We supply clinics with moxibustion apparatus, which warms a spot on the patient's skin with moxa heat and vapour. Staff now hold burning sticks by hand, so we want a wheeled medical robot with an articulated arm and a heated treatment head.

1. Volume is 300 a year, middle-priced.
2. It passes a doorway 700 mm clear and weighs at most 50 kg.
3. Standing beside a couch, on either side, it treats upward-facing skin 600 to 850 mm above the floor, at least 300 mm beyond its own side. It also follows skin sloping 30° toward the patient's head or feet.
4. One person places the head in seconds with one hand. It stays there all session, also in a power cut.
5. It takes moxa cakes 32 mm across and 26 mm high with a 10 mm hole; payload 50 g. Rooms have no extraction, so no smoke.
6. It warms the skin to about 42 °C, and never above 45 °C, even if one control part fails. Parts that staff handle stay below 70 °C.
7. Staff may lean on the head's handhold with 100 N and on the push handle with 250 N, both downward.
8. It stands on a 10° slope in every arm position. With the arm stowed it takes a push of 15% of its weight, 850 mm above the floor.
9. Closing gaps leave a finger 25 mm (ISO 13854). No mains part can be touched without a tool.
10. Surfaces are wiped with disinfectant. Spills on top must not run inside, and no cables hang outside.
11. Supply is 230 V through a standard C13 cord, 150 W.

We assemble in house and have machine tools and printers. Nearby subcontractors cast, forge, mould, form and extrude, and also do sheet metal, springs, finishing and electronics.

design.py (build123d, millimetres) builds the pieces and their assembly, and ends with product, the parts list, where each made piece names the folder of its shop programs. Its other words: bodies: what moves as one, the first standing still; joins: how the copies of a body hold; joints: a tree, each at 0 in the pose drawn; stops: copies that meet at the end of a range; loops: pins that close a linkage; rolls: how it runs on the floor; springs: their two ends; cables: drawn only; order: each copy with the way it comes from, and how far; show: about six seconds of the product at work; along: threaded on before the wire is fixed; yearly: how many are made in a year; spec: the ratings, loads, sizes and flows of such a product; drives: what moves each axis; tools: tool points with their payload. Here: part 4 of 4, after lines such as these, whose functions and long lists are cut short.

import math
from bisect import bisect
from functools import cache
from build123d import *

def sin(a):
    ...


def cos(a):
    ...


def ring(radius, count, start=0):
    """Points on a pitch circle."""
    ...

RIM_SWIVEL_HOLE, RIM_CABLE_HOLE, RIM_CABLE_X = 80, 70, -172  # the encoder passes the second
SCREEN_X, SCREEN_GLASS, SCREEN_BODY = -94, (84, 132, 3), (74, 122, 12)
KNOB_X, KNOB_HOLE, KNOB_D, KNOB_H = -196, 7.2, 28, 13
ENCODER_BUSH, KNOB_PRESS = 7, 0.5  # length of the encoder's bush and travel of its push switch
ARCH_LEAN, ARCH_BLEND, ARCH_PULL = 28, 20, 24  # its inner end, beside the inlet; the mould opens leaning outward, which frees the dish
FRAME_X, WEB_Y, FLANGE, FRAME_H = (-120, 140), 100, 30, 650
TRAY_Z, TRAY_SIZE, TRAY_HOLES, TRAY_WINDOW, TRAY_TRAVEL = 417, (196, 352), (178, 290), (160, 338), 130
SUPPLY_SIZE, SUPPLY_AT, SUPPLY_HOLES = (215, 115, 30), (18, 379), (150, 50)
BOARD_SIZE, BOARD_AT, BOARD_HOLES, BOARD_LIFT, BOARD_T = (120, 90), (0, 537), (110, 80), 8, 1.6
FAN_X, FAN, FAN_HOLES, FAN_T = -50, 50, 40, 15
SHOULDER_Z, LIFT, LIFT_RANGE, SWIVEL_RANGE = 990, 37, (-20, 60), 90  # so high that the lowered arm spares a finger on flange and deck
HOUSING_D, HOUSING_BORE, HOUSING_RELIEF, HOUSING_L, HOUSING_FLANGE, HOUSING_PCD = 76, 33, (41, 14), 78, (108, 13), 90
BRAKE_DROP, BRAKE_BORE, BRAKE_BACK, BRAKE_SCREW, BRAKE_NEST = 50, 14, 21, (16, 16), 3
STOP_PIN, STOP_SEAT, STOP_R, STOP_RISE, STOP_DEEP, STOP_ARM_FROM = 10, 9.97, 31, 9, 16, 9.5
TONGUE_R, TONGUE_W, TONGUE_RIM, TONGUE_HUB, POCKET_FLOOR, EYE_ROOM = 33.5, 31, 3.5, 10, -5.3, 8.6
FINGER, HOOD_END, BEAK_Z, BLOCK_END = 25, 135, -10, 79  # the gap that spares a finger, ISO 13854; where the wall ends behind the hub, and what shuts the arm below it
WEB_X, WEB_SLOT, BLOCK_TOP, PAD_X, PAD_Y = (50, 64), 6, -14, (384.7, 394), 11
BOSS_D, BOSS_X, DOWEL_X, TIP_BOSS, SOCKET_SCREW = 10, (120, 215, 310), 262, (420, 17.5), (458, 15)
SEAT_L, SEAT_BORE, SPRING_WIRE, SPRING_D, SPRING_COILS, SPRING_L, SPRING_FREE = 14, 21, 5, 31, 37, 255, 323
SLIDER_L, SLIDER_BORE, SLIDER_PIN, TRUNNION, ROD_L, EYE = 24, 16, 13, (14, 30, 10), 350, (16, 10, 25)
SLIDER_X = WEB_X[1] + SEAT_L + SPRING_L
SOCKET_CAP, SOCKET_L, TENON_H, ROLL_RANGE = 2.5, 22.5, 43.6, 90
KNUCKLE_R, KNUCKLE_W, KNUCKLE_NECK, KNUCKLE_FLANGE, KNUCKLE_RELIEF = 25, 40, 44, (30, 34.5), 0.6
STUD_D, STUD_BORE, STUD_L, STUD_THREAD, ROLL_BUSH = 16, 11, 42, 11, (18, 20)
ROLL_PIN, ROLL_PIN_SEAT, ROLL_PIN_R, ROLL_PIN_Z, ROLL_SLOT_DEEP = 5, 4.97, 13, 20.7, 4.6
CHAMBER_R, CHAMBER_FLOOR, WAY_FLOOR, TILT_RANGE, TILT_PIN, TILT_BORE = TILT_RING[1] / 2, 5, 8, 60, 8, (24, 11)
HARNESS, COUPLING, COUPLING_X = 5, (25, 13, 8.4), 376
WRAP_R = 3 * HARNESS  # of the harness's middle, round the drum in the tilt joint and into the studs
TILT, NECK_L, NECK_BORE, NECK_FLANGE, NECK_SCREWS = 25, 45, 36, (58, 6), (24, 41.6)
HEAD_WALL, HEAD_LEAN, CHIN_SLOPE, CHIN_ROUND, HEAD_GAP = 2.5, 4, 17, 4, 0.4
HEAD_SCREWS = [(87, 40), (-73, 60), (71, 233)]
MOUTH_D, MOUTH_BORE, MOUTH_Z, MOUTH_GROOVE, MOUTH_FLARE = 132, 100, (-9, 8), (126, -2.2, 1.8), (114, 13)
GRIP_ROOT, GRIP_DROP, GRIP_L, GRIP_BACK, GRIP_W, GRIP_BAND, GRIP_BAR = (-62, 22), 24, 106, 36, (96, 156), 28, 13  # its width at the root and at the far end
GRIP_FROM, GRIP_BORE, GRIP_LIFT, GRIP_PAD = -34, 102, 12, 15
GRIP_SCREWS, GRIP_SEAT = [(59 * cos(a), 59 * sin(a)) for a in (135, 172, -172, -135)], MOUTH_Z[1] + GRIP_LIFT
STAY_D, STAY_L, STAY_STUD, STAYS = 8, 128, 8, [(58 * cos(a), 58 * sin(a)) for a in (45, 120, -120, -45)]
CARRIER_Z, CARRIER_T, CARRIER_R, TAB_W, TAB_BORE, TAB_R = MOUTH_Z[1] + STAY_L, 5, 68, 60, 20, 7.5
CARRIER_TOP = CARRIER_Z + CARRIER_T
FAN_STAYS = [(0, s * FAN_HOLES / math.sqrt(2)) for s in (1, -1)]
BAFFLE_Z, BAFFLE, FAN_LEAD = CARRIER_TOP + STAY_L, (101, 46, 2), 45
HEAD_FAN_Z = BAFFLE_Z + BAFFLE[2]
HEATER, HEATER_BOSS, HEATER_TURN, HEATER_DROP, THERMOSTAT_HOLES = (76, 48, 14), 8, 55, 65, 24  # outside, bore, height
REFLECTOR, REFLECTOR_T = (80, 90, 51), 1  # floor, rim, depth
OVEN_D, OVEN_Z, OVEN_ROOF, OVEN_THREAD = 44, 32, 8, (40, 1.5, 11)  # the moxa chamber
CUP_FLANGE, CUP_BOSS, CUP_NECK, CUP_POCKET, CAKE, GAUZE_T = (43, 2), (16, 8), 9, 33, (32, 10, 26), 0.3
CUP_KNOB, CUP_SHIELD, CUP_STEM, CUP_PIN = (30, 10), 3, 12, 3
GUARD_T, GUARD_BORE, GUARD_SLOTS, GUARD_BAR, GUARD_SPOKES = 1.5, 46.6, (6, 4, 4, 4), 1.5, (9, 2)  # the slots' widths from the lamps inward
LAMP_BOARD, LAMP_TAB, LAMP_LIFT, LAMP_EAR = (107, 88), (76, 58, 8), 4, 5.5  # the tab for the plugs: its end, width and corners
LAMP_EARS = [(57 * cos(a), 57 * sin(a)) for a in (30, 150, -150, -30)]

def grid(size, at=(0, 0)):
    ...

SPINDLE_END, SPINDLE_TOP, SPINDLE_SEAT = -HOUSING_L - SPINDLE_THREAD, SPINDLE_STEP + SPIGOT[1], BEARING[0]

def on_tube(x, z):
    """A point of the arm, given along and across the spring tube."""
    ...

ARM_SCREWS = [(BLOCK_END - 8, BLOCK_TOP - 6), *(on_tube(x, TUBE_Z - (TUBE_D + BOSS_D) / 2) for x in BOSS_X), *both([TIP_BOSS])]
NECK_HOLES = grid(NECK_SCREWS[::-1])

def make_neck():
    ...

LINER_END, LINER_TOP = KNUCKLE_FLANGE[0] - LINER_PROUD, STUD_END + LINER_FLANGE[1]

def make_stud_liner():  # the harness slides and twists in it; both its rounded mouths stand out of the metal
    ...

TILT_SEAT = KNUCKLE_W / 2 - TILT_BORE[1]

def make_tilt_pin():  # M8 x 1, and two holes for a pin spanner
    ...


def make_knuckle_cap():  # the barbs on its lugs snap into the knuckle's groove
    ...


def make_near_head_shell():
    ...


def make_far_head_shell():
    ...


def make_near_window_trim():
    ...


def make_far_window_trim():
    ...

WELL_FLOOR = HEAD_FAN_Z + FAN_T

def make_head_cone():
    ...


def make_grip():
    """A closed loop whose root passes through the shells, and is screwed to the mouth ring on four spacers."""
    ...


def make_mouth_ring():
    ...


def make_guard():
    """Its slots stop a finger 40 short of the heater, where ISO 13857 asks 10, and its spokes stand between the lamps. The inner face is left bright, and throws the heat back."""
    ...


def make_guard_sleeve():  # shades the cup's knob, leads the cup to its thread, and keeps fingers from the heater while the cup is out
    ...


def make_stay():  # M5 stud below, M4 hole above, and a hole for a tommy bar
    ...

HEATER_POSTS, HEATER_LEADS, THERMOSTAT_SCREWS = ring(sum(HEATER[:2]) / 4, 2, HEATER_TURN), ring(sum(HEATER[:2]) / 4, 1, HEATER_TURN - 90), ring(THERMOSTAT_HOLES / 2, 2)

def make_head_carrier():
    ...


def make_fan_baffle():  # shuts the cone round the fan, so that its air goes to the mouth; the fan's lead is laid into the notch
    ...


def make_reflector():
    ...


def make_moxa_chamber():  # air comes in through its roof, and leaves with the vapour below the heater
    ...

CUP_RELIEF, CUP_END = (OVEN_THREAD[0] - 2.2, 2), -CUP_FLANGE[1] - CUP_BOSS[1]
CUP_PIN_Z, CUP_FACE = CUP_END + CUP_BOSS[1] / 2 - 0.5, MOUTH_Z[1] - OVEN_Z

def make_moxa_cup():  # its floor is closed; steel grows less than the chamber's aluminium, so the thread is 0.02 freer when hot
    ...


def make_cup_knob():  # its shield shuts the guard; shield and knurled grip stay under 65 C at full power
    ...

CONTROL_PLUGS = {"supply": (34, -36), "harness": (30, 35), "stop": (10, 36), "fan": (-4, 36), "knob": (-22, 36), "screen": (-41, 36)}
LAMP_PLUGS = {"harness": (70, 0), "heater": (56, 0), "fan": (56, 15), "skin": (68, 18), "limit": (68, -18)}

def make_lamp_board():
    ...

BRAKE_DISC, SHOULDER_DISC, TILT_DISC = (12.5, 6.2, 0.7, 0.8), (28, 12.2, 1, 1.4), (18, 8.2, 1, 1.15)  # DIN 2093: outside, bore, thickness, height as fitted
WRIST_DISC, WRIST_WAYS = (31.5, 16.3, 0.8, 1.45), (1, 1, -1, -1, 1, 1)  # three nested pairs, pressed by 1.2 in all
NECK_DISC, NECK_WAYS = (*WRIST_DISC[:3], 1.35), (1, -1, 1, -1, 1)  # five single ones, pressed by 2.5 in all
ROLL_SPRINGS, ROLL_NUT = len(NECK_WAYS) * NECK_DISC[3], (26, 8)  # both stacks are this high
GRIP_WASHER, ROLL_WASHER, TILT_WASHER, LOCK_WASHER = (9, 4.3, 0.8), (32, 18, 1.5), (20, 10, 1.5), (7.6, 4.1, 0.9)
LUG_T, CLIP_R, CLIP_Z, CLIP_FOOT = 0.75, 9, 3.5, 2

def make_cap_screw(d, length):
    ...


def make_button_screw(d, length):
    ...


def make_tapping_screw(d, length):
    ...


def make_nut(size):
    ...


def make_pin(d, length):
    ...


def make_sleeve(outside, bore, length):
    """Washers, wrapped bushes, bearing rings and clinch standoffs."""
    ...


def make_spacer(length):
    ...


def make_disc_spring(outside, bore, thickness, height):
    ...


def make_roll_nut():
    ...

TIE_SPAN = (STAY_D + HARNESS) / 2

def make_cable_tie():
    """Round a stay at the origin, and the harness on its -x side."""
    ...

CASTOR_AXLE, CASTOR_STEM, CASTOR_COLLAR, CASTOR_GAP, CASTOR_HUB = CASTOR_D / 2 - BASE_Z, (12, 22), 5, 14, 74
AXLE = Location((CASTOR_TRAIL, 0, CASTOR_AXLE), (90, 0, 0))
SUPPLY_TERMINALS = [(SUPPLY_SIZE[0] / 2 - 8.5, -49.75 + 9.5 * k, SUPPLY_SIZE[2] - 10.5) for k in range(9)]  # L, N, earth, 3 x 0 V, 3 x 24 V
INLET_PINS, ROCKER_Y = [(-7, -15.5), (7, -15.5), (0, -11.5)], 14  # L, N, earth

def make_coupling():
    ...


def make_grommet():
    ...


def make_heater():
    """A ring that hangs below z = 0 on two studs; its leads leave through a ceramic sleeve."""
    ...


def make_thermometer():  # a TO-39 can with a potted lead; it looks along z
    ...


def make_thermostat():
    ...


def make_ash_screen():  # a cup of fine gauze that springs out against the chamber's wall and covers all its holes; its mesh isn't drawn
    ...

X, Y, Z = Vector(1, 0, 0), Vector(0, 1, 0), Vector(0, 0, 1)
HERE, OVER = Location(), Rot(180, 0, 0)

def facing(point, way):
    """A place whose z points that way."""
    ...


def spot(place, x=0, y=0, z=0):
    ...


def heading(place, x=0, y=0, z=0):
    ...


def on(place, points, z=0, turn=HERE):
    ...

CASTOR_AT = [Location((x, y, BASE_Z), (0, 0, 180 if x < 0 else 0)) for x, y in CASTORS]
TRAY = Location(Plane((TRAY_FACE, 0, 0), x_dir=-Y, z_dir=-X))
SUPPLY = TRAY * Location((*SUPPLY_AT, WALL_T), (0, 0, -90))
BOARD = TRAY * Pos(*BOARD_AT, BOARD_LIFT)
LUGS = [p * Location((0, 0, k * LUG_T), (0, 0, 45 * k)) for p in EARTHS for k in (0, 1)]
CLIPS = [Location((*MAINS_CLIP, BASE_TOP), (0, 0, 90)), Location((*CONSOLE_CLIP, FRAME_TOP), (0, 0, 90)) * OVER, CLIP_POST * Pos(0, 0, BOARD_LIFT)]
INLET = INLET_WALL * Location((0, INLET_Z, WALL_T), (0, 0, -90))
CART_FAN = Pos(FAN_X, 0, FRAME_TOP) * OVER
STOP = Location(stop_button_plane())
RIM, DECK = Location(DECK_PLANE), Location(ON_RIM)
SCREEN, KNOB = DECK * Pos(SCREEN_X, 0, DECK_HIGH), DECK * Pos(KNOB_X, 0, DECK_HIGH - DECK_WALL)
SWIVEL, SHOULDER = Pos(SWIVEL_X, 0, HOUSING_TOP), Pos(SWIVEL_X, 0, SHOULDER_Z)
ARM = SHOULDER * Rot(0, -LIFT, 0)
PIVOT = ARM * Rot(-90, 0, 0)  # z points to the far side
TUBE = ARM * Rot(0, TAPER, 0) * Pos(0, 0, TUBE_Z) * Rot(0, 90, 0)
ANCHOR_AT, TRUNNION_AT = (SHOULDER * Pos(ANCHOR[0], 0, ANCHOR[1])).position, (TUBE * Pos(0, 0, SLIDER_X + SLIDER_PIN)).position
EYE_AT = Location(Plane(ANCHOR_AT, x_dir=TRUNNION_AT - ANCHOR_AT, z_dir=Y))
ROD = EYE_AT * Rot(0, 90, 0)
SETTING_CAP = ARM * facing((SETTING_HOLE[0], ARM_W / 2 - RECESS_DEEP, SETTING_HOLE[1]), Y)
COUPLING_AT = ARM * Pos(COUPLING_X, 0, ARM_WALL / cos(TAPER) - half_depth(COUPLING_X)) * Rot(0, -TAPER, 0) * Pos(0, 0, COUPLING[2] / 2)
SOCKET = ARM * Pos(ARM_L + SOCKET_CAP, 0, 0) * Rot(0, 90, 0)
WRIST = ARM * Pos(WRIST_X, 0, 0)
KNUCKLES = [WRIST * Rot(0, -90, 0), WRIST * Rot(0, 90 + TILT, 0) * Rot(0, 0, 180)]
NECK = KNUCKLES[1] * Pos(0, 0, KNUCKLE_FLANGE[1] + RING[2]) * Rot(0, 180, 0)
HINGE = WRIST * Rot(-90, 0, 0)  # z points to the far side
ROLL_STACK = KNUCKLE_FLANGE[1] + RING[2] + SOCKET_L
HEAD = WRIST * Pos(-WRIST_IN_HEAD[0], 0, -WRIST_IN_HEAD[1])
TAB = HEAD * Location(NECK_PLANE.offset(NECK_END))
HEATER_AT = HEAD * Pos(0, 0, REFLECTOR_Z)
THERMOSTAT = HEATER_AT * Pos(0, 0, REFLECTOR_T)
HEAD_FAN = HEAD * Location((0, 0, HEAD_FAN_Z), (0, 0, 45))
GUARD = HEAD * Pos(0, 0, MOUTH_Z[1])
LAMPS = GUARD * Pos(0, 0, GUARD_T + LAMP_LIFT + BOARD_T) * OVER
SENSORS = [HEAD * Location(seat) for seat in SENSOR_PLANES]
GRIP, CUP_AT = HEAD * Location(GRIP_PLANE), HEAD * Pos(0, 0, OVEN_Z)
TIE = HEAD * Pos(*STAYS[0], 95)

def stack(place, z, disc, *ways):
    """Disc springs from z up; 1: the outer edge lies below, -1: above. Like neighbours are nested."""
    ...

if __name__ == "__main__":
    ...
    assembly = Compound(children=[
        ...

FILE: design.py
        *[p * Pos(0, -ROLL_PIN_R, ROLL_PIN_Z) * make_pin(ROLL_PIN, 20) for p in KNUCKLES],  # Roll stop pin
        *[p * Pos(0, 0, ROLL_STACK) * make_sleeve(*ROLL_WASHER) for p in KNUCKLES],  # Roll thrust washer
        *[p * make_disc_spring(*WRIST_DISC) for p in stack(KNUCKLES[0], ROLL_STACK + ROLL_WASHER[2], WRIST_DISC, *WRIST_WAYS)],  # Wrist disc spring
        *[p * make_disc_spring(*NECK_DISC) for p in stack(KNUCKLES[1], ROLL_STACK + ROLL_WASHER[2], NECK_DISC, *NECK_WAYS)],  # Neck disc spring
        *[p * Pos(0, 0, ROLL_STACK + ROLL_WASHER[2] + ROLL_SPRINGS) * make_roll_nut() for p in KNUCKLES],  # Roll nut
        *[p * make_stud_liner() for p in KNUCKLES],  # Stud liner
        COUPLING_AT * make_coupling(),  # Harness coupling-1
        HINGE * Pos(0, 0, -TILT_SEAT) * make_tilt_pin(),  # Tilt pin-1
        HINGE * Pos(0, 0, TILT_SEAT) * make_sleeve(*TILT_WASHER),  # Tilt thrust washer-1
        *[p * make_disc_spring(*TILT_DISC) for p in stack(HINGE, TILT_SEAT + TILT_WASHER[2], TILT_DISC, 1, -1, 1)],  # Tilt disc spring
        HINGE * Pos(0, 0, TILT_SEAT + TILT_WASHER[2] + 3 * TILT_DISC[3]) * make_nut("M8x1"),  # Tilt nut-1
        *[p * make_knuckle_cap() for p in [HINGE * turn * Pos(0, 0, KNUCKLE_W / 2) for turn in (OVER, HERE)] + [SETTING_CAP]],  # Knuckle cap
        NECK * make_neck(),  # Neck-1

        HEAD * make_head_carrier(),  # Head carrier-1
        TAB * make_grommet(),  # Grommet-1
        *[p * make_cap_screw(4, 10) for p in on(TAB, NECK_HOLES, CARRIER_T) + on(HEAD, STAYS + HEATER_POSTS, CARRIER_TOP)],  # Carrier screw
        *[p * make_stay() for p in on(HEAD, STAYS, MOUTH_Z[1]) + on(HEAD, FAN_STAYS, CARRIER_TOP)],  # Stay
        *[p * make_nut("M5") for p in on(HEAD, FAN_STAYS, CARRIER_Z, OVER)],  # Stay nut
        TIE * make_cable_tie(),  # Cable tie-1
        HEAD * make_mouth_ring(),  # Mouth ring-1
        *[p * make_thermometer() for p in SENSORS],  # Skin thermometer
        GUARD * make_guard(),  # Guard-1
        GUARD * make_guard_sleeve(),  # Guard sleeve-1
        *[p * make_sleeve(6, 3.2, LAMP_LIFT) for p in on(GUARD, LAMP_EARS, GUARD_T)],  # Lamp spacer
        LAMPS * make_lamp_board(),  # Lamp board-1
        *[p * make_button_screw(3, 14) for p in on(LAMPS, LAMP_EARS, 0, OVER)],  # Lamp screw
        *[p * make_sleeve(8, 4.3, GRIP_LIFT) for p in on(GUARD, GRIP_SCREWS)],  # Grip spacer
        GRIP * make_grip(),  # Grip-1
        *[p * make_sleeve(*GRIP_WASHER) for p in on(HEAD, GRIP_SCREWS, GRIP_SEAT + GRIP_PAD)],  # Grip washer
        *[p * make_cap_screw(4, 35) for p in on(HEAD, GRIP_SCREWS, GRIP_SEAT + GRIP_PAD + GRIP_WASHER[2])],  # Grip screw
        HEATER_AT * make_heater(),  # Heater-1
        HEATER_AT * OVER * make_reflector(),  # Reflector-1
        *[p * make_spacer(HEATER_DROP) for p in on(HEATER_AT, HEATER_POSTS, REFLECTOR_T)],  # Heater spacer
        THERMOSTAT * make_thermostat(),  # Thermostat-1
        *[p * make_button_screw(3, 8) for p in on(THERMOSTAT, THERMOSTAT_SCREWS, 0.7)],  # Thermostat screw
        HEAD * Pos(0, 0, BAFFLE_Z) * make_fan_baffle(),  # Fan baffle-1
        HEAD * make_head_cone(),  # Head cone-1
        *[p * make_cap_screw(4, 25) for p in on(HEAD, FAN_STAYS, WELL_FLOOR + HEAD_WALL)],  # Cone screw
        HEAD * make_near_head_shell(),  # Near head shell-1
        HEAD * make_far_head_shell(),  # Far head shell-1
        HEAD * make_near_window_trim(),  # Near window trim-1
        HEAD * make_far_window_trim(),  # Far window trim-1
        *[HEAD * facing((x, HEAD_WALL, z), Y) * make_tapping_screw(4.2, 19) for x, z in HEAD_SCREWS],  # Shell screw
        HEAD * make_moxa_chamber(),  # Moxa chamber-1
        HEAD * make_ash_screen(),  # Ash screen-1
        CUP_AT * make_moxa_cup(),  # Moxa cup-1
        CUP_AT * make_cup_knob(),  # Cup knob-1
        CUP_AT * facing((0, -CUP_BOSS[0] / 2, CUP_PIN_Z), Y) * make_sleeve(CUP_PIN + 0.04, 1.8, CUP_BOSS[0]),  # Cup pin-1
        CUP_AT * make_sleeve(*CAKE),  # Moxa cake-1
    ])


# ---------------------------------------------------------------- the product
GREY, WHITE, SILVER, SHELL = "#586063 paint", "#eeeeee paint", "#bfc1c3 paint", "#f2f2f2 plastic"
COVER, ALUMINIUM, STEEL = "ABS V0", "aluminium 6061-T6", "galvanised steel DX51D"


def made(material, finish, *names, **words):
    return {name: {"folder": name.lower().replace(" ", "_"), "material": material, "finish": finish, **words} for name in names}


def unit(name, material, finish, grams, **words):
    return {"bought": name, "material": material, "finish": finish, "grams": grams, **words}


def thread(male, d, pitch, start, end):
    return {"male": male, "d": d, "pitch": pitch, "from": list(start), "to": list(end)}


def copies(name, *numbers):
    """Name-1 to Name-n for one number, else from the first to the second."""
    first, last = (1, *numbers) if len(numbers) == 1 else numbers
    return [f"{name}-{k}" for k in range(first, last + 1)]


def one(*names):
    return [f"{name}-1" for name in names]


def put(names, way=None, travel=30, **words):
    step = {"put": names if isinstance(names, list) else [names], **words}
    return {**step, "from": list(way), "travel": travel} if way is not None else step


def group(name, steps, way=None, travel=30, **words):
    return [{"group": name, "steps": steps}, put(f"@{name}", way, travel, **words)]


def hinge(name, parent, child, place, limits=None, **words):
    return {"name": name, "type": "hinge", "on": parent, "moves": child, "at": spot(place), "axis": heading(place, z=1), **({"range": list(limits)} if limits else {}), **words}


def cable(d, finish, *runs):
    """runs: a body, a place on it, and points (x, y, z, and the way on) in that place's frame."""
    return {"d": d, "finish": finish, "through": [[body, spot(place, *p[:3]), heading(place, *Vector(p[3:]).normalized())] for body, place, *points in runs for p in points]}


CASTOR = "twin-wheel castor 100, M12 x 22, total brake, 100 kg"
MAINS_INLET, STOP_UNIT = "IEC appliance inlet with switch and fuse, C14, 10 A, snap-in, 1.2 mm", "latching mushroom operator 22 mm, twist release"
FAN_UNIT, ENCODER = "axial fan with brushless motor, 50 x 50 x 15, 24 V 2 W, 21 m3/h", "panel encoder 11 mm with push switch, 20 detents, 5 V"
BUSH = "mild steel strip with sintered bronze and PTFE lining"
STANDARD = {
    "Castor nut": "ISO4032 M12", "Clinch nut": "CLINCH M5", "Frame screw": "ISO7380 M6x12", "Wall screw": "ISO7380 M5x8", "Supply screw": "ISO7380 M4x5",
    "Standoff": "STANDOFF M3x8", "Board screw": "ISO7380 M3x6", "Earth stud": "ISO7380 M4x12", "Earth nut": "ISO4032 M4", "Inlet screw": "ISO7380 M4x8",
    "Fan screw": "ISO4762 M4x20", "Handle screw": "ISO4762 M8x70", "Insert": "INSERT M4x8", "Foot rib screw": "ISO7380 M4x12", "Front rib screw": "ISO4762 M4x10", "Rear rib screw": "ISO4762 M5x25",
    "Arch screw": "ISO7380 M4x12", "Panel screw": "ISO7380 M4x8", "Door magnet": "MAGNET 6x4", "Strap screw": "ISO7380 M5x12", "Console screw": "ISO7380 M4x12",
    "Housing screw": "ISO4762 M6x25", "Bearing outer ring": "BEARING 6005", "Bearing inner ring": "BEARING 6005", "Brake screw": "ISO4026 M16x16", "Foot screw": "ISO4762 M5x12",
    "Balance rod": f"ROD M6x{ROD_L}", "Arm dowel": "ISO2338 4x16", "Arm screw": "ISO4762 M4x25", "Stay nut": "ISO4035 M5",
    "Shoulder nut": "ISO4035 M12x1", "Socket screw": "ISO7380 M4x10", "Grip washer": "ISO7089 M4", "Tilt nut": "ISO4035 M8x1",
    "Carrier screw": "ISO4762 M4x10", "Grip screw": "ISO4762 M4x35", "Thermostat screw": "ISO7380 M3x8", "Cone screw": "ISO4762 M4x25", "Shell screw": "TAPPING 4.2x19",
    "Lamp screw": "ISO7380 M3x14", "Ballast screw": "ISO4762 M8x20", "Clip screw": "ISO7380 M3x6",
    "Backing screw": "ISO7380 M6x12"}

PIECES = {
    **made("mild steel S235", "dark grey paint", "Base plate", "Ballast"),
    **made(STEEL, "zinc steel", "Frame side", "Front brace", "Tray", "Bulkhead", "Console strap"),
    **made("steel DC01", "blackened steel", "Inlet plate"),
    **made(COVER, GREY, "Near shell", "Far shell", "Door", "Service panel", "Top rim", "Near wheel arch", "Far wheel arch"),
    **made(COVER, WHITE, "Near band", "Far band", "Near bumper", "Far bumper", "Deck"),
    **made(COVER, "light grey plastic", "Foot rib", "Nose rib", "Top rib", "Front rib", "Rear rib", "Arch rib", "Panel rib", "Lower door rib", "Upper door rib", "Batten"),
    **made(COVER, "#8d9295 plastic", "Vent grille"),
    **made("aluminium 6061-T4", WHITE, "Handle bow"),
    **made(ALUMINIUM, SILVER, "Handle block"),
    **made(ALUMINIUM, "aluminium", "Top plate", "Swivel housing", "Spring seat", "Spring tube", "Stay", "Handle backing"),
    **made("steel C45", "blackened steel", "Anchor pin", "Rod eye", "Trunnion", "Rod nut", "Shoulder pin", "Shoulder sleeve", "Tilt pin", "Bearing spacer"),
    **made("steel C45", "blackened steel", "Spindle", threads=[thread(True, 25, 1.5, (0, 0, SPINDLE_END), (0, 0, -HOUSING_L))]),
    **made(ALUMINIUM, "#85878a paint", "Arm foot"),
    **made(ALUMINIUM, SILVER, "Near arm half", "Far arm half", "Knuckle"),
    **made(ALUMINIUM, "#55585a paint", "Wrist socket", "Neck"),
    **made("acetal (POM)", "#bfc1c3 plastic", "Shoulder cap", "Knuckle cap", "Slider", "Cable drum", "Stud liner"),
    **made("phenolic laminate", "#3a2f2a plastic", "Shoulder friction washer", "Friction ring", "Tilt friction ring", "Brake pad", "Fan baffle", "Cup knob"),
    **made("spring steel", "blackened steel", "Balance spring"),
    **made("PC V0", SHELL, "Near head shell", "Far head shell", "Head cone"),
    **made("resin", "#3d4245 paint", "Near window trim", "Far window trim"),
    **made("PC-ABS V0", "#8a8c8e paint", "Grip"),
    **made(ALUMINIUM, "#8c2a35 paint", "Mouth ring"),
    **made("aluminium 5052-H32", "aluminium", "Head carrier"),
    **made("aluminium 1050-H14", "aluminium", "Reflector"),
    **made(ALUMINIUM, "aluminium", "Moxa chamber", threads=[thread(False, *OVEN_THREAD[:2], (0, 0, OVEN_Z), (0, 0, OVEN_Z + OVEN_THREAD[2]))]),
    **made("stainless steel 303", "stainless steel", "Moxa cup", threads=[thread(True, *OVEN_THREAD[:2], (0, 0, CUP_NECK), (0, 0, CUP_RELIEF[1]))]),
    **made("aluminium 5052-H32", "#8c2a35 paint", "Guard"),
    **made(ALUMINIUM, "aluminium", "Guard sleeve", set=True),
    **made("FR4", "green plastic", "Control board", "Lamp board"),
    **{name: {"bought": size} for name, size in STANDARD.items()},
    "Castor stem": unit(CASTOR, "zinc steel", "zinc steel", 70, threads=[thread(True, 12, 1.75, (0, 0, 0), (0, 0, CASTOR_STEM[1]))]),
    "Castor hood": unit(CASTOR, "pa6", "#cfd1d2 plastic", 170),
    "Castor hub": unit(CASTOR, "pa6", "#cfd1d2 plastic", 150),
    "Castor tyre": unit(CASTOR, "polyurethane", "black plastic", 80),
    "Power supply": unit("enclosed power supply 24 V 200 W, 8.8 A, 215 x 115 x 30", "aluminium", "aluminium", 660, threads=[thread(False, 4, 0.7, (*p, 0), (*p, 5)) for p in grid(SUPPLY_HOLES)]),
    "Earth terminal": unit("ring cable lug M4 for 1.5 mm2", "copper, tinned", "tin", 0.6),
    "Earth lock washer": unit("spring lock washer M4, DIN 127 B, 4.1 x 7.6 x 0.9", "spring steel", "zinc steel", 0.2),
    "Grommet": unit("push-in rubber grommet for a 20 mm hole, 20 x 15, 5 mm panel", "rubber", "black rubber", 2, flexible=True),
    "Mains inlet": unit(MAINS_INLET, "pa6", "black plastic", 27),
    "Mains rocker": unit(MAINS_INLET, "pc", "black plastic", 1.5),
    "Fan frame": unit(FAN_UNIT, "pbt, glass-filled", "black plastic", 19),
    "Fan rotor": unit(FAN_UNIT, "pbt, glass-filled", "dark grey plastic", 13),
    "Stop button body": unit(STOP_UNIT, "pa6", "black plastic", 14, threads=[thread(True, 22, 1.5, (0, 0, -13), (0, 0, -0.5))]),
    "Stop button head": unit(STOP_UNIT, "pa6", "red plastic", 9),
    "Stop button nut": unit("fixing ring M22 x 1.5", "pa6", "grey plastic", 4, threads=[thread(False, 22, 1.5, (0, 0, 0), (0, 0, 6))]),
    "Stop button contacts": unit("clip-on contact block, 2 NC, 24 V 3 A", "pa6", "grey plastic", 28),
    "Touch screen": unit("serial touch display 5 inch with cover glass, 5 V 1.5 W", "glass", "black plastic", 160),
    "Encoder": unit(ENCODER, "zinc steel", "zinc steel", 4.5, threads=[thread(True, 7, 0.75, (0, 0, 0.5), (0, 0, 7))]),
    "Encoder shaft": unit(ENCODER, "aluminium", "aluminium", 1.2),
    "Encoder nut": unit("thin panel nut M7x0.75, hexagon 10, 2 thick, brass", "brass", "nickel", 0.8, threads=[thread(False, 7, 0.75, (0, 0, 0), (0, 0, 2))]),
    "Knob": unit("control knob for shaft 6 mm D, 28 x 13, black", "abs", "black plastic", 5),
    "Push label": unit("printed self-adhesive label 110 x 26 x 0.3, 'Arm over couch: do not push'", "polyester film", "#f2c200 plastic", 1.2),
    **{name: unit(f"hardened dowel pin {d} m6 x {length}, steel, ISO 8734", "hardened steel, 60 HRC", "ground steel", grams)
       for name, d, length, grams in (("Stop pin", STOP_PIN, 30, 18.5), ("Spindle stop pin", STOP_PIN, 24, 14.8), ("Roll stop pin", ROLL_PIN, 20, 3.1))},
    "Seat pin": unit("slotted spring pin ISO 8752 4 x 6, heavy duty", "spring steel", "blackened steel", 0.4),
    "Cup pin": unit("slotted spring pin ISO 8752 3 x 16, stainless", "stainless spring steel", "stainless steel", 0.6),
    "Cable clip": unit("nylon P-clip for a 5 mm cable, M3", "pa66", "black plastic", 0.5),
    "Cable tie": unit("cable tie 2.5 x 100, nylon, 80 N", "pa66", "white nylon", 0.3, flexible=True),
    "Tab washer": unit("tab washer MB5, DIN 5406", "steel", "blackened steel", 3.5),
    "Bearing nut": unit("bearing nut KM5, M25 x 1.5", "steel", "blackened steel", 28, threads=[thread(False, 25, 1.5, (0, 0, 0), (0, 0, -7))]),
    "Roll nut": unit("self-locking slotted ring nut M16 x 1 with nylon insert, 26 x 8", "steel", "zinc steel", 15, threads=[thread(False, STUD_D, 1, (0, 0, 0), (0, 0, ROLL_NUT[1]))]),
    "Harness coupling": unit("Micro-Fit 3.0 wire-to-wire plug and socket, 2 x 4 poles, latching, 5 A", "pa66", "black plastic", 3),
    "Shoulder bush": unit("flanged composite bush 12 x 14 x 12, flange 20", BUSH, "tin-plated steel", 4.9),
    "Eye bush": unit("wrapped composite bush 8 x 10 x 10", BUSH, "tin-plated steel", 2.1),
    "Roll bush": unit("wrapped composite bush 16 x 18 x 20", BUSH, "tin-plated steel", 8),
    "Roll thrust washer": unit("composite thrust washer 18 x 32 x 1.5", BUSH, "tin-plated steel", 6),
    "Tilt thrust washer": unit("composite thrust washer 10 x 20 x 1.5", BUSH, "tin-plated steel", 2.7),
    **{f"{name} disc spring": unit("disc spring {:g} x {:g} x {:g}, free height {:g}, pressed to {} N".format(*disc[:3], free, newtons), "spring steel 51CrV4", "blackened steel", grams)
       for name, disc, free, newtons, grams in (("Brake", BRAKE_DISC, 1, 595, 0.5), ("Shoulder", SHOULDER_DISC, 1.95, 1090, 3.9), ("Wrist", WRIST_DISC, 1.85, 510, 3.6),
                                                ("Tilt", TILT_DISC, 1.4, 1000, 1.6), ("Neck", NECK_DISC, 1.85, 580, 3.6))},
    "Heater": unit("ceramic infrared ring heater 76 x 48, 24 V 100 W with thermal fuse", "ceramic", "white ceramic", 85, threads=[thread(True, 4, 0.7, (*p, 0), (*p, 8)) for p in HEATER_POSTS]),
    "Heater spacer": unit(f"hexagon spacer M4 x {HEATER_DROP}, tapped at both ends, stainless", "stainless steel", "stainless steel", 20,
                          threads=[thread(False, 4, 0.7, (0, 0, a), (0, 0, b)) for a, b in ((0, 10), (HEATER_DROP, HEATER_DROP - 10))]),
    "Lamp spacer": unit(f"nylon round spacer M3 x {LAMP_LIFT}, plain, outside 6", "pa66", "white nylon", 0.1),
    "Grip spacer": unit("aluminium round spacer M4 x 12, plain, outside 8", "aluminium", "aluminium", 1.2),
    "Thermostat": unit("snap disc thermostat with bracket, 160 C, opens when hot, 10 A", "ceramic", "white ceramic", 8),
    "Skin thermometer": unit("infrared thermometer MLX90614ESF-ACC, 35 degree field, 5 V, with lead and plug", "nickel", "nickel", 2),
    "Ash screen": unit("stainless gauze strainer cup 38.5 x 19, 0.15 mm mesh", "stainless steel", "stainless steel", 2, flexible=True),
    "Moxa cake": unit("moxa cake 32 x 26, with a 10 mm hole", "pressed mugwort", "#6b5b3e felt", 13, prop=True),
}

BODIES = {
    "cart": one("Base plate"),
    "post": one("Spindle", "Spindle stop pin", "Bearing spacer", "Tab washer", "Bearing nut", "Arm foot", "Anchor pin") + copies("Bearing inner ring", 2) + copies("Foot screw", 2) + copies("Shoulder bush", 2),
    "arm": one("Near arm half", "Far arm half", "Spring tube", "Shoulder pin", "Shoulder sleeve", "Shoulder nut", "Wrist socket", "Roll bush", "Friction ring", "Harness coupling")
    + copies("Spring seat", 2) + copies("Seat pin", 4) + ["Knuckle cap-3"]
    + copies("Arm dowel", 2) + copies("Arm screw", len(ARM_SCREWS)) + one("Shoulder friction washer") + copies("Shoulder disc spring", 2) + copies("Shoulder cap", 2) + copies("Socket screw", 2),
    "rod": one("Rod eye", "Eye bush", "Balance rod", "Trunnion", "Rod nut"),
    "slider": one("Slider", "Balance spring"),
    "wrist": one("Knuckle", "Roll stop pin", "Roll thrust washer", "Roll nut", "Stud liner", "Tilt pin", "Tilt thrust washer", "Tilt nut", "Knuckle cap", "Tilt friction ring", "Cable drum")
    + copies("Wrist disc spring", len(WRIST_WAYS)) + copies("Tilt disc spring", 3),
    "neck": [f"{name}-2" for name in ("Knuckle", "Roll stop pin", "Roll thrust washer", "Roll nut", "Stud liner", "Knuckle cap")] + copies("Neck disc spring", len(NECK_WAYS)),
    "head": one("Neck", "Head carrier", "Grommet", "Mouth ring", "Guard", "Guard sleeve", "Lamp board", "Grip", "Heater", "Reflector", "Thermostat", "Head cone", "Near head shell", "Far head shell",
                "Near window trim", "Far window trim", "Moxa chamber", "Ash screen", "Fan baffle", "Cable tie")
    + ["Friction ring-2", "Roll bush-2", "Fan frame-2"] + copies("Carrier screw", 10) + copies("Stay", 6) + copies("Shell screw", 3)
    + [copy for name in ("Heater spacer", "Thermostat screw", "Cone screw", "Stay nut", "Skin thermometer") for copy in copies(name, 2)]
    + [copy for name in ("Grip spacer", "Grip washer", "Grip screw", "Lamp spacer", "Lamp screw") for copy in copies(name, 4)],
    "moxa cup": one("Moxa cup", "Cup knob", "Cup pin", "Moxa cake"),
    "knob": one("Encoder shaft", "Knob"), "stop button": one("Stop button head"), "rocker": one("Mains rocker"), "cart fan": ["Fan rotor-1"], "head fan": ["Fan rotor-2"],
    **{f"castor {k}": [f"Castor hood-{k}"] for k in range(1, 5)},
    **{f"wheel {k}": [f"Castor hub-{k}", *copies("Castor tyre", 2 * k - 1, 2 * k)] for k in range(1, 5)},
}

SIDE_CLINCH = [[f"Clinch nut-{k}" for k in numbers] for numbers in ((1, 2, 5, 6, 13), (3, 4, 7, 8, 14))]
INSERT_RIBS = [rib for name, ribs, each in (("Foot rib", 2, 2), ("Nose rib", 2, 2), ("Arch rib", 2, 3), ("Front rib", 2, 1), ("Panel rib", 1, 2), ("Batten", 2, 2)) for rib in copies(name, ribs) for _ in range(each)]
INSERTS = {rib: [f"Insert-{k}" for k, owner in enumerate(INSERT_RIBS, 1) if owner == rib] for rib in INSERT_RIBS}
HALVES = ((1, "Near", -Y), (2, "Far", Y))
PRESSED = {**INSERTS, "Frame side-1": SIDE_CLINCH[0], "Frame side-2": SIDE_CLINCH[1], "Tray-1": copies("Standoff", 4), "Bulkhead-1": copies("Clinch nut", 9, 12) + ["Standoff-5"],
           "Swivel housing-1": copies("Bearing outer ring", 2) + copies("Stop pin", 2), "Moxa chamber-1": ["Ash screen-1"], "Arm foot-1": copies("Shoulder bush", 2) + ["Anchor pin-1"],
           "Spindle-1": one("Spindle stop pin", "Bearing inner ring"),  # the inner ring is a push fit, which the bearing nut draws up to the shoulder
           "Spring tube-1": copies("Seat pin", 4), "Spring seat-1": copies("Seat pin", 2), "Spring seat-2": copies("Seat pin", 3, 4),
           "Rod eye-1": ["Eye bush-1"], "Near arm half-1": copies("Arm dowel", 2), "Wrist socket-1": ["Roll bush-1"],
           "Neck-1": ["Roll bush-2"], **{f"Knuckle-{k}": [f"Roll stop pin-{k}", f"Stud liner-{k}"] for k in (1, 2)}, "Encoder shaft-1": ["Knob-1"],
           "Moxa cup-1": ["Cup pin-1"], "Cup knob-1": ["Cup pin-1"]}
GLUED = {**{f"{side} shell-1": [f"{side} band-1", f"Foot rib-{k}", f"Nose rib-{k}", f"Top rib-{k}", f"Front rib-{k}", f"Rear rib-{k}"] for k, side, _ in HALVES},
         **{f"{side} wheel arch-1": [f"Arch rib-{k}"] for k, side, _ in HALVES},
         **{f"{side} band-1": [f"{side} bumper-1", f"Vent grille-{k}"] for k, side, _ in HALVES},
         **{f"{side} head shell-1": [f"{side} window trim-1"] for _, side, _ in HALVES},
         "Service panel-1": ["Panel rib-1"], "Door-1": one("Lower door rib", "Upper door rib"), "Lower door rib-1": copies("Door magnet", 2),
         "Upper door rib-1": copies("Door magnet", 3, 4), "Mouth ring-1": copies("Skin thermometer", 2),
         "Top rim-1": ["Batten-1", "Batten-2", "Deck-1"], "Deck-1": one("Touch screen", "Push label")}
LOCKED = {"Rod eye-1": ["Balance rod-1"], "Swivel housing-1": ["Brake screw-1"], "Shoulder pin-1": ["Shoulder nut-1"], "Tilt pin-1": ["Tilt nut-1"],
          **{f"Castor stem-{k}": [f"Castor nut-{k}"] for k in range(1, 5)}}
SNAPPED = {"Inlet plate-1": ["Mains inlet-1"], "Near arm half-1": ["Shoulder cap-1"], "Far arm half-1": ["Shoulder cap-2", "Knuckle cap-3"], **{f"Knuckle-{k}": [f"Knuckle cap-{k}"] for k in (1, 2)}}
MAGNETIC = {"Bulkhead-1": copies("Door magnet", 2), "Tray-1": copies("Door magnet", 3, 4)}
JOINS = [[b, a, how] for how, pairs in (
    ("press", PRESSED), ("glue", GLUED), ("snap", SNAPPED), ("magnet", MAGNETIC), ("tie", {"Stay-1": ["Cable tie-1"]}), ("rests", {"Moxa cup-1": ["Moxa cake-1"]}),
    ("stake", {"Guard-1": ["Guard sleeve-1"]}),
    ("glue", LOCKED),  # threads set in medium thread lock, which a spanner can still turn
    ("clamp", {"Stop button body-1": ["Stop button contacts-1"]}))
    for a, others in pairs.items() for b in others]

LIFTS, TILTS = [a - LIFT for a in LIFT_RANGE], [-TILT_RANGE - TILT, TILT_RANGE - TILT]
# Drag in N m with dry rings (friction 0.35) and oily ones (0.2), against the most that weight asks: swivel 10 and 6 against 1 (on a floor of 3 degrees), shoulder 9 and 5.5
# against 3 that the balancer leaves, wrist roll 8 and 5 against 3.1, head tilt 8.3 and 5 against 3.1, head roll 4.5 and 2.8 against 1.1. 0.3 of wear takes 19% from the
# wrist roll and 7% from the head roll. To take it up, a bar holds the nut through its hole while the head is rolled: a quarter turn is 0.25.
# Friction rings and washers lie loose and slip on either face; each is listed with one body
JOINTS = [
    hinge("swivel", "cart", "post", SWIVEL, (-SWIVEL_RANGE, SWIVEL_RANGE), holds_by=["Brake pad-1", "Bearing spacer-1"]),
    hinge("shoulder", "post", "arm", PIVOT * OVER, LIFTS, holds_by=["Shoulder friction washer-1", "Arm foot-1"]),
    hinge("wrist roll", "arm", "wrist", SOCKET, (-ROLL_RANGE, ROLL_RANGE), holds_by=["Friction ring-1", "Knuckle-1"]),
    hinge("head tilt", "wrist", "neck", HINGE, TILTS, holds_by=["Tilt friction ring-1", "Knuckle-2"]),
    hinge("head roll", "neck", "head", NECK * OVER, (-ROLL_RANGE, ROLL_RANGE), holds_by=["Friction ring-2", "Knuckle-2"]),
    hinge("rod", "post", "rod", EYE_AT),
    {"name": "slider", "type": "slide", "on": "arm", "moves": "slider", "at": list(TRUNNION_AT), "axis": heading(TUBE, z=1)},
    {"name": "moxa cup", "type": "screw", "on": "head", "moves": "moxa cup", "at": spot(CUP_AT), "axis": heading(CUP_AT, z=-1), "pitch": OVEN_THREAD[1],
     "range": [0, 360 * CUP_NECK / OVEN_THREAD[1]], "comes_out": True},
    {"name": "knob", "type": "turn-slide", "on": "cart", "moves": "knob", "at": spot(KNOB), "axis": heading(KNOB, z=-1), "range": {"slide": [0, KNOB_PRESS]}},
    hinge("mains switch", "cart", "rocker", INLET * Pos(0, ROCKER_Y, 2) * Rot(-90, 0, 0), (0, 18)),
    {"name": "stop button", "type": "slide", "on": "cart", "moves": "stop button", "at": spot(STOP), "axis": heading(STOP, z=-1), "range": [0, 5]},
    hinge("cart fan", "cart", "cart fan", CART_FAN), hinge("head fan", "head", "head fan", HEAD_FAN),
    *(hinge(f"castor {k}", "cart", f"castor {k}", place) for k, place in enumerate(CASTOR_AT, 1)),
    *(hinge(f"wheel {k}", f"castor {k}", f"wheel {k}", place * AXLE) for k, place in enumerate(CASTOR_AT, 1))]
STOPS = [{"joint": joint, "at": at, "between": pair_} for joint, ends, pairs in (
    ("swivel", (-SWIVEL_RANGE, SWIVEL_RANGE), [["Spindle stop pin-1", f"Stop pin-{k}"] for k in (1, 2)]), ("shoulder", LIFTS, 2 * [one("Far arm half", "Arm foot")]),
    ("wrist roll", (-ROLL_RANGE, ROLL_RANGE), 2 * [one("Roll stop pin", "Wrist socket")]), ("head tilt", TILTS, 2 * [copies("Knuckle", 2)]),
    ("head roll", (-ROLL_RANGE, ROLL_RANGE), 2 * [["Roll stop pin-2", "Neck-1"]])) for at, pair_ in zip(ends, pairs)]

ALONG_ROD, ALONG_TUBE, OUT_OF_ARM, INTO_HEAD, HEAD_UP, DECK_UP = (Vector(heading(p, z=1)) for p in (ROD, TUBE, SOCKET, TAB, HEAD, DECK))


def with_inserts(rib, way):
    return [put(rib), put(INSERTS[rib], way)]


def earth_stud(k, way):
    return [put(f"Earth stud-{k}", -way), *(put(name, way) for name in (f"Earth nut-{2 * k - 1}", *copies("Earth terminal", 2 * k - 1, 2 * k), f"Earth lock washer-{k}", f"Earth nut-{2 * k}"))]


def roll_joint(k, way, ring_, discs):
    """The knuckle's stud is drawn into its socket; way points from the socket to the knuckle."""
    return [put(f"Roll bush-{k}", way), put(ring_, way), *group(f"knuckle {k}", [put(f"Knuckle-{k}"), put(f"Roll stop pin-{k}", -way), put(f"Stud liner-{k}", -way, 55)], way, 50),
            *(put(name, -way, 40) for name in (f"Roll thrust washer-{k}", *discs, f"Roll nut-{k}"))]


CART_STEPS = [
    put("Base plate-1"),
    *(put([f"Castor stem-{k}", f"Castor hood-{k}", *BODIES[f"wheel {k}"]], -Z, 40) for k in range(1, 5)), put(copies("Castor nut", 4), Z),
    *(step for k, _, out in HALVES for step in group(f"side {k}", [put(f"Frame side-{k}"), put(SIDE_CLINCH[k - 1][:2], X, 10), put(SIDE_CLINCH[k - 1][2:], -X, 10),
                                                                   put(f"Handle backing-{k}", out, 40), put(copies("Backing screw", 2 * k - 1, 2 * k), -out)], Z)),
    *(put(copies("Frame screw", 2 * k - 1, 2 * k), path=[[0, 0, 20], list(out * 60)]) for k, _, out in HALVES), put("Ballast-1", Z), put(copies("Ballast screw", 2), -Z),
    *(put(name, path=[[0, 0, 20], [130, 0, 0]]) for name in one("Cable clip", "Clip screw")),
    put("Top plate-1", Z), *(put(copies("Frame screw", 3 + 2 * k, 4 + 2 * k), path=[[0, 0, -20], list(out * 60)]) for k, _, out in HALVES),
    *group("swivel", [put("Swivel housing-1"), put(one("Bearing outer ring", "Bearing inner ring"), Z), put("Bearing spacer-1", -Z, 70), put(["Bearing outer ring-2", "Bearing inner ring-2"], -Z), put(copies("Stop pin", 2), Z)], Z, 90),
    put(copies("Housing screw", 4), Z), put(one("Fan frame", "Fan rotor"), path=[[0, 0, -20], [-200, 0, 0]]), put(copies("Fan screw", 2), path=[[0, 0, -25], [-200, 0, 0]]),
    *(put(name, path=[[0, 0, -20], [-150, 0, 0]]) for name in ("Cable clip-2", "Clip screw-2")),
    *group("inlet", [put("Inlet plate-1"), *earth_stud(2, -X)], Z), put(copies("Inlet screw", 2), Z), put(one("Mains inlet", "Mains rocker"), X, 45),
    *group("bulkhead", [put("Bulkhead-1"), put(copies("Clinch nut", 9, 12), -X), put("Standoff-5", X), put("Cable clip-3", -X), put("Clip screw-3", -X)], X, 40),
    put(copies("Wall screw", 5, 8), X), put(copies("Handle block", 2), X), put("Handle bow-1", X),
    *(put(f"Handle screw-{k}", path=[[-80, 0, 0], list(out * 60)]) for k, _, out in HALVES),
    *group("electrics", [put("Tray-1"), put(copies("Standoff", 4), X), put("Power supply-1", -X), put(copies("Supply screw", 4), X), put("Control board-1", -X),
                         put(copies("Board screw", 4), -X), *earth_stud(1, -X)], X, TRAY_TRAVEL), put(copies("Wall screw", 9, 12), X, 100),
    *group("console", [put("Top rim-1"), *(step for k in (1, 2) for step in group(f"batten {k}", with_inserts(f"Batten-{k}", -DECK_UP), DECK_UP)),
                       *group("deck", [put("Deck-1"), put("Touch screen-1", DECK_UP), put(one("Encoder", "Encoder shaft"), -DECK_UP), put("Encoder nut-1", DECK_UP), put("Knob-1", DECK_UP), put("Push label-1", DECK_UP)], DECK_UP),
                       put(copies("Console strap", 2), -DECK_UP), put(copies("Console screw", 4), -DECK_UP)], Z, 60),
    put(copies("Strap screw", 2), path=[[-20, 0, 0], [0, 0, -80]]), put(copies("Strap screw", 3, 4), X)]
STOP_OUT = Vector(heading(STOP, z=1))
STOP_STEPS = [put(one("Stop button body", "Stop button head"), STOP_OUT), put("Stop button nut-1", -STOP_OUT), put("Stop button contacts-1", -STOP_OUT)]
WRIST_STEPS = [
    put("Wrist socket-1"), *roll_joint(1, OUT_OF_ARM, "Friction ring-1", copies("Wrist disc spring", len(WRIST_WAYS))), put("Tilt pin-1", -Y), put("Cable drum-1", Y), put("Tilt friction ring-1", Y),
    *group("neck", [put("Neck-1"), *roll_joint(2, -INTO_HEAD, "Friction ring-2", copies("Neck disc spring", len(NECK_WAYS)))], Y, 45),
    *(put(name, Y) for name in ("Tilt thrust washer-1", *copies("Tilt disc spring", 3), "Tilt nut-1", "Knuckle cap-2")), put("Knuckle cap-1", -Y)]
CARTRIDGE_STEPS = [  # an arbor press pushes the first seat home against 550 N, with a mandrel in the spring; once pinned, the cartridge holds that force itself
    put("Spring tube-1"), put("Spring seat-2", ALONG_TUBE), put("Seat pin-3", -Y), put("Seat pin-4", Y),
    *group("slider", [put("Slider-1"), put("Trunnion-1", Y, 35)], -ALONG_TUBE, ROD_L), put("Balance spring-1", -ALONG_TUBE, ROD_L),
    put("Spring seat-1", -ALONG_TUBE), put("Seat pin-1", -Y), put("Seat pin-2", Y)]
BALANCER_STEPS = [  # the rod stays slack until the arm is closed and raised; it is drawn as set
    put("Rod eye-1"), put("Eye bush-1", Y), put("Balance rod-1", ALONG_ROD), *group("cartridge", CARTRIDGE_STEPS, ALONG_ROD, ROD_L), put("Rod nut-1", ALONG_ROD, 50)]
ARM_STEPS = [
    put("Near arm half-1"), put(copies("Arm dowel", 2), Y), put("Shoulder friction washer-1", Y),
    *group("post", [put("Arm foot-1"), put("Shoulder bush-1", -Y), put("Shoulder bush-2", Y), *group("spindle", [put("Spindle-1"), put("Spindle stop pin-1", Y)], -Z, 45),
                    put("Foot screw-1", -Y), put("Foot screw-2", Y), *group("balancer", BALANCER_STEPS, ALONG_ROD, 40), put("Anchor pin-1", Y)], Y, 70),
    *group("wrist", WRIST_STEPS, Y, 60), put("Harness coupling-1", Y), put("Far arm half-1", Y), put(copies("Arm screw", len(ARM_SCREWS)), Y), put(copies("Socket screw", 2), Y),
    put("Shoulder pin-1", -Y, 65), *(put(name, Y) for name in ("Shoulder sleeve-1", *copies("Shoulder disc spring", 2), "Shoulder nut-1", "Shoulder cap-2", "Knuckle cap-3")), put("Shoulder cap-1", -Y)]
HEAD_STEPS = [
    *group("carrier", [put("Head carrier-1"), put("Grommet-1", INTO_HEAD)], INTO_HEAD), put(copies("Carrier screw", 4), INTO_HEAD, 15),
    put(copies("Stay", 5, 6), HEAD_UP), put(copies("Stay nut", 2), -HEAD_UP),
    *group("heater", [put("Moxa chamber-1"), put("Ash screen-1", -HEAD_UP, 40), put("Reflector-1", HEAD_UP, 40), put("Thermostat-1", HEAD_UP), put(copies("Thermostat screw", 2), HEAD_UP),
                      put("Heater-1", -HEAD_UP, 50), put(copies("Heater spacer", 2), HEAD_UP)], -HEAD_UP), put(copies("Carrier screw", 9, 10), HEAD_UP, 15),
    *group("mouth", [put("Mouth ring-1"), *(put(f"Skin thermometer-{k}", heading(seat, z=-1), 20) for k, seat in enumerate(SENSORS, 1)),
                     *group("guard", [put("Guard-1"), put("Guard sleeve-1", HEAD_UP)], HEAD_UP, 40),
                     *(put(names, HEAD_UP, 40) for names in (copies("Lamp spacer", 4), "Lamp board-1", copies("Lamp screw", 4), copies("Grip spacer", 4), "Grip-1",
                                                             copies("Grip washer", 4), copies("Grip screw", 4), copies("Stay", 4)))], -HEAD_UP, 130), put(copies("Carrier screw", 5, 8), HEAD_UP, 15),
    put("Cable tie-1", in_place="tied"), put("Fan baffle-1", HEAD_UP), put(["Fan frame-2", "Fan rotor-2"], HEAD_UP), put("Head cone-1", HEAD_UP, 220), put(copies("Cone screw", 2), HEAD_UP, 70),
    *(step for _, side, out in HALVES for step in group(f"{side} head cover", [put(f"{side} head shell-1"), put(f"{side} window trim-1", out, 110)], out, 110)), put(copies("Shell screw", 3), Y, 80),
    *group("moxa holder", [put("Moxa cup-1"), put("Cup knob-1", -HEAD_UP), put("Cup pin-1", Y), put("Moxa cake-1", HEAD_UP)], -HEAD_UP, 75)]
CLOSING_STEPS = [  # the arm is locked, the brake set and every lead plugged in while the frame is still open
    put("Tab washer-1", -Z, 25), put("Bearing nut-1", -Z, 25), *(put(name, X, 120) for name in ("Brake pad-1", *copies("Brake disc spring", 2 * BRAKE_NEST), "Brake screw-1")),
    put("Front brace-1", -X), put(copies("Wall screw", 4), -X)]
COVER_STEPS = [
    *(step for k, side, out in HALVES for step in group(f"{side} cover", [
        put(f"{side} shell-1"), *(step for name, way in (("Foot", -Z), ("Nose", -Z), ("Front", X)) for step in group(f"{name.lower()} rib {k}", with_inserts(f"{name} rib-{k}", way), -out, 250)),
        put([f"Top rib-{k}", f"Rear rib-{k}"], -out, 200),
        put(f"{side} band-1", out, 250), put(f"{side} bumper-1", out, 250), put(f"Vent grille-{k}", X), *(STOP_STEPS if k == 2 else [])], out, 260)),
    put(copies("Foot rib screw", 8), -Z), put(copies("Front rib screw", 2), X, 400), put(copies("Rear rib screw", 2), X, 100),
    *(step for k, side, out in HALVES for step in group(f"{side} arch", [put(f"{side} wheel arch-1"), *group(f"arch rib {k}", with_inserts(f"Arch rib-{k}", -Z), -Z * cos(ARCH_PULL) - out * sin(ARCH_PULL), 40)],
                                                        path=[[0, 0, 30], list(out * 170)])),
    *(put(f"Arch screw-{3 * k - 2}", path=[[0, 0, -15], list(out * 60)]) for k, _, out in HALVES), put(copies("Arch screw", 2, 3) + copies("Arch screw", 5, 6), -Z, 110),
    *group("service panel", [put("Service panel-1"), *group("panel rib", with_inserts("Panel rib-1", -Z), -X, 60)], path=[[15, 0, 0], [0, 0, 32], [130, 0, 0]]),
    put(copies("Panel screw", 2), path=[[0, 0, -49], [150, 0, 0]]),
    *group("door", [put("Door-1"), *group("lower door rib", [put("Lower door rib-1"), put(copies("Door magnet", 2), -Z)], -X, 60),
                    *group("upper door rib", [put("Upper door rib-1"), put(copies("Door magnet", 3, 4), -X)], -X, 60)], X, 90)]

def plug(name, way, pin=0):
    """The end of a lead on the control board, which it leaves (1) or reaches (-1); pin: its place along the plug."""
    x, y = CONTROL_PLUGS[name]
    return "cart", BOARD, *[(x + pin, y, z, 0, 0, way) for z in (BOARD_T + 1, 16)[::way]]


def lamp_plug(name, way, pin=0):
    x, y = LAMP_PLUGS[name]
    return "head", LAMPS, *[(x, y + pin, z, 0, 0, -way) for z in (-1, -18)[::way]]


def terminal(k, way):
    return "cart", SUPPLY, (*SUPPLY_TERMINALS[k], way, 0, 0), (SUPPLY_TERMINALS[k][0] + 12, SUPPLY_TERMINALS[k][1], SUPPLY_TERMINALS[k][2] + 2, way, 0, 0)


def backward(run):
    return *run[:2], *run[:1:-1]


def turned_round(run):
    return *run[:2], *[(*p[:3], *-Vector(p[3:])) for p in run[:1:-1]]


def from_inlet(k):
    return "cart", INLET, (*INLET_PINS[k], -32, 0, 0, -1), (*INLET_PINS[k], -42, 0, 0, -1)


def lug(k):
    return "cart", LUGS[k], (17, 0, 1.65, 1, 0, 0.4), (26, 0, 14, 0.3, 0, 1)


def clipped(k, across=0, up=0):
    return "cart", CLIPS[k], *[(CLIP_R + across, y, CLIP_Z + up, 0, 1, 0) for y in (-5, 5)]


def mains_loop(k):
    """Through the clip on the base, and on in a loop that lets the tray come out."""
    return clipped(0, *ring(1.3, 3, 90)[k]), ("cart", HERE, (60, 6 * k - 15, 148, -1, 0, 0.1), (-15, 5 + 6 * k, 190, 0, 0, 1), (60, 25 + 6 * k, 228, 1, 0, 0.1))


def service_loop(name, pin=0):
    """A lead hangs in a loop before its plug on the control board, 150 longer than the straight way: the tray is plugged in outside the cabinet."""
    x, y = CONTROL_PLUGS[name]
    return "cart", BOARD, (x + pin, y - 30, 115, 0, -1, 0), (x + pin, y - 90, 87, 0, 0, -1), (x + pin, y - 40, 58, 0, 1, 0)


def through_knuckle(way):
    """Along the stud's liner, through a throat of 6.8 under the friction ring, and in an arc on to the drum."""
    turn = math.degrees(math.acos((WRAP_R + HARNESS / 2) / (2 * WRAP_R)))
    return [(0, 0, LINER_TOP, 0, 0, way), (0, 0, LINER_END + 15, 0, 0, way), (0, -1.3, LINER_END + 2, 0, 0.25 * way, way), (1.8, -3.8, CHAMBER_R + 2, -0.4 * way, 0, way),
            ((WRAP_R + 0.7) * cos(turn), -2.6, (WRAP_R + 0.7) * sin(turn), -way * sin(turn), -0.2 * way, way * cos(turn))][::-way]


UNDER_TUBE = [(x, 0, z, 1, 0, rise) for (x, z), rise in (((TONGUE_R, -3.5), 0), ((WEB_X[0] + 5, -3.5), 0), ((BLOCK_END, -9), -0.3), *((on_tube(x, -14.3), 0) for x in BOSS_X))]
OVER_DRUM = ((WRAP_R + 0.7) * sin(TILT / 2), 0, (WRAP_R + 0.7) * cos(TILT / 2), cos(TILT / 2), 0.2, -sin(TILT / 2))
SPINDLE_LOOP = [(108, 76, 590, -1, 0.2, -1), (95, 78, 555, 0, 0, -1), (70, 76, 530, -1, 0, 0), (45, 72, 555, 0, -0.2, 1), (50, 30, 640, 0.1, -0.7, 1)]
HEAD_LOOP = [(-12, -4, CARRIER_TOP + 30, 1, -0.35, 0), (22, -15, CARRIER_TOP + 35, 1, 0, 0.2), (44, 8, CARRIER_TOP + 40, 0, 1, 0), (30, 39, CARRIER_TOP + 29, -1, 0.7, -0.6), (13, 48, CARRIER_TOP + 2, 0, 0, -1)]
TO_BOARD = lambda name, side: (clipped(1, 1.25 * side), ("cart", HERE, (-40, 50 + 2 * side, 745, 0.6, 0, -1), (5, 44 + 2 * side, 660, 0.3, 0, -1)), service_loop(name), plug(name, -1))
FAN_LEADS = ((-1.25, "red plastic"), (1.25, "black plastic"))
CABLES = [
    *(cable(2.3, f"{colour} plastic", from_inlet(k), *mains_loop(k), backward(terminal(k, -1))) for k, colour in enumerate(("brown", "blue"))),
    cable(2.3, "green plastic", from_inlet(2), turned_round(lug(2))),
    cable(2.3, "green plastic", lug(3), ("cart", HERE, (165, 25, 165, -1, -0.4, -0.4)), *mains_loop(2), turned_round(lug(0))),
    cable(2.3, "green plastic", lug(1), backward(terminal(2, -1))),
    *(cable(2.5, f"{colour} plastic", terminal(k, 1), ("cart", TRAY, (SUPPLY_AT[0] + SUPPLY_TERMINALS[k][1], 280, 44, 0, 1, 0), (34 + pin, 480, 44, 0, 1, 0)), plug("supply", -1, pin))
      for k, colour, pin in ((3, "black", 2), (6, "red", -2))),
    # Arm harness and wrist lead are each eight fine-stranded FEP wires in a slippery braid, 4.8 across: two of 0.75 mm2 for the heater, six of 0.25 mm2; round cables here
    # The harness goes through spindle and foot with its plug on. Its loop under the spindle lets the coupling be drawn out of the arm's end once the socket is unscrewed,
    # so that wrist and head come off as a unit, and the lead is changed on the bench.
    cable(HARNESS, "black plastic", plug("harness", 1), turned_round(service_loop("harness")), ("cart", HERE, (80, -12, 606, 1, 0.5, 0)), clipped(2), ("cart", HERE, *SPINDLE_LOOP),
          ("post", SWIVEL, (0, 0, SPINDLE_END - 8, 0, 0, 1)), ("post", SHOULDER, (0, 0, -40, 0, 0, 1), (7, 0, -17, 1, 0, 1)), ("arm", ARM, *UNDER_TUBE), ("arm", COUPLING_AT, (-COUPLING[0] / 2, 0, 0, 1, 0, 0))),
    cable(HARNESS, "black plastic", ("arm", COUPLING_AT, (COUPLING[0] / 2, 0, 0, 1, 0, 0)), ("wrist", KNUCKLES[0], *through_knuckle(-1)),
          ("wrist", WRIST, OVER_DRUM), ("neck", KNUCKLES[1], *through_knuckle(1)), ("head", TAB, (0, 0, 6, 0, 0, 1)),
          ("head", HEAD, *HEAD_LOOP),  # 70 of slack, of which the tilt draws 32 through the neck
          ("head", TIE, (-TIE_SPAN, 0, 6, 0, 0, -1), (-TIE_SPAN, 0, -6, 0, 0, -1), (-1, -13, -28, 0.7, -0.7, -1)), lamp_plug("harness", -1)),
    cable(2.2, "white silicone", lamp_plug("heater", 1, -1.5), ("head", THERMOSTAT, (48, 4, 18, -0.6, 0, 1), (12, 2, 42, -1, 0, 0), (-6, 0, 19, 0, 0, -1))),
    cable(2.2, "white silicone", ("head", THERMOSTAT, (6, 0, 19, 0, 0, 1), (15, -8, 32, 1, -1, 0), (HEATER_LEADS[0][0] - 1.5, HEATER_LEADS[0][1], 6, 0, 0, -1))),
    cable(2.2, "white silicone", ("head", THERMOSTAT, (HEATER_LEADS[0][0] + 1.5, HEATER_LEADS[0][1], 6, 0, 0, 1), (41, -11, 21, 1, 0.5, 0)), lamp_plug("heater", -1, 1.5)),
    *(cable(2.5, "grey silicone", ("head", seat, (0, 0, -7, 0, 0, -1)), ("head", HEAD, (14, s * 69, 32, 1, 0, 0.8), (52, s * 50, 48, 1, -s, 0)), lamp_plug(name, -1))
      for seat, s, name in zip(SENSORS, (-1, 1), ("skin", "limit"))),
    *(cable(1.3, finish, lamp_plug("fan", 1, y), ("head", HEAD, (50, y - 24, 80, -0.4, -0.3, 1), (12, y - 48, CARRIER_Z - 6, 0, 0, 1), (12, y - 48, CARRIER_TOP + 6, 0, 0, 1), (FAN_LEAD, y, BAFFLE_Z - 8, 0, 0, 1),
                                               (FAN_LEAD, y, HEAD_FAN_Z + 1, 0, 0, 1), (34, y, HEAD_FAN_Z + 10, -1, 0, 0))) for y, finish in FAN_LEADS),
    cable(2.5, "grey plastic", ("cart", SCREEN, (-SCREEN_BODY[0] / 2, 8, -6, -1, 0, 0)), ("cart", DECK, (RIM_CABLE_X + 10, 14, -4, 0, 0, -1)), ("cart", HERE, (-135, 38, 774, 1, 0.5, 0)), *TO_BOARD("screen", 1)),
    cable(2.5, "grey plastic", ("cart", KNOB, (0, -6, -10, 0, 0, -1)), ("cart", DECK, (KNOB_X, -6, -4, 0, 0, -1)), ("cart", HERE, (-140, 30, 770, 1, 0.6, 0)), *TO_BOARD("knob", -1)),
    *(cable(1.3, finish, ("cart", CART_FAN, (FAN / 2, y, 8, 1, 0, 0), (FAN / 2 + 15, y, 40, 0, 0, 1)), ("cart", HERE, (8, -y, 650, 0.2, 0, -1)), service_loop("fan", y), plug("fan", -1, y)) for y, finish in FAN_LEADS),
    cable(4, "grey plastic", ("cart", STOP, (0, 0, -47, 0, 0, -1)), ("cart", HERE, (45, WEB_Y - 10, 640, -0.3, -1, -0.5)), service_loop("stop"), plug("stop", -1))]

product = {
    "name": "Moxibustion robot",
    "yearly": 300,
    "pieces": PIECES,
    "bodies": BODIES,
    "joins": JOINS,
    "joints": JOINTS,
    "stops": STOPS,
    "loops": [{"between": ["rod", "slider"], "at": list(TRUNNION_AT), "axis": [0, 1, 0]}],
    "springs": [{"copy": "Balance spring-1", "from": ["arm", spot(TUBE, z=WEB_X[1] + SEAT_L)], "to": ["slider", spot(TUBE, z=SLIDER_X)]}],
    "rolls": {"along": [1, 0, 0], "wheels": [[f"wheel {k}", *copies("Castor tyre", 2 * k - 1, 2 * k)] for k in range(1, 5)]},
    # The arm's five axes are moved by hand; the fans are the only motors.
    "drives": [{"joint": name, "by": [f"Fan frame-{k}", f"Fan rotor-{k}"], "rated": 0.001, "peak": 0.002, "speed": 30000} for k, name in ((1, "cart fan"), (2, "head fan"))],
    # 230 V, 1 A: inlet with fuse and switch > supply. Earth > stud on the inlet plate > stud on the tray > the supply's case; the frame is screwed to both plates.
    # 24 V, 8.8 A: supply > control board, 6.3 A fuse. Heater, 4.2 A: relay > harness > lamp board > thermostat > heater > harness > transistor.
    #   The thin wires lie behind a second fuse of 1 A. Red lamps, 0.06 A: harness, switched by a transistor. Head fan, 0.1 A: harness > lamp board.
    #   Cart fan, 0.1 A: its own lead. Both fans run on after a stop. Stop button: in series with the relay's coil, by its own lead.
    # 5 V, 1 A: converter on the control board > controller, touch screen (serial lead), knob (its own lead).
    # 5 V, 4 mA: regulator on the lamp board > two skin thermometers, each by its own lead. The first speaks to the controller (I2C, in the harness). The second is set
    #   as a thermal relay, and holds the harness's limit line low up to 43 C; above that, or with a broken wire, a latch of its own drops the heater's relay
    #   and starts the sounder (5 V, 30 mA, on the control board). The heater stays off until the skin has cooled and the knob is pressed.
    "cables": CABLES,
    "order": [*CART_STEPS, *group("arm", ARM_STEPS + HEAD_STEPS, Z, 210), *CLOSING_STEPS, *COVER_STEPS],
    "show": [{"move": {"roll": 200, "swivel": -40}, "seconds": 1.2},
             {"move": {"shoulder": -40, "head tilt": -22}, "seconds": 1.3},
             {"light": True, "move": {"wrist roll": 30, "head roll": 20, "swivel": -15, "head fan": 1080, "cart fan": 1080}, "seconds": 1.2},
             {"move": {"wrist roll": -30, "head roll": -20, "swivel": 50, "head tilt": -35}, "seconds": 1.3},
             {"move": {"roll": 0, "swivel": 0, "shoulder": 0, "wrist roll": 0, "head tilt": 0, "head roll": 0}, "seconds": 1.3}],
    "tools": [{"on": "Mouth ring-1", "at": spot(HEAD), "payload_kg": 0.05}],  # the moxa; the head itself is part of the arm
    "spec": {"grams": 45000, "volts": 230, "watts": 150, "hot": {"Heater-1": 400},  # mass, power and loads are estimates
             "loads": [{"on": "Grip-1", "newtons": 100, "way": [0, 0, -1], "at": spot(GRIP, GRIP_L - GRIP_BAR / 2)},
                       {"on": "Handle bow-1", "newtons": 250, "way": [0, 0, -1]}]},
}
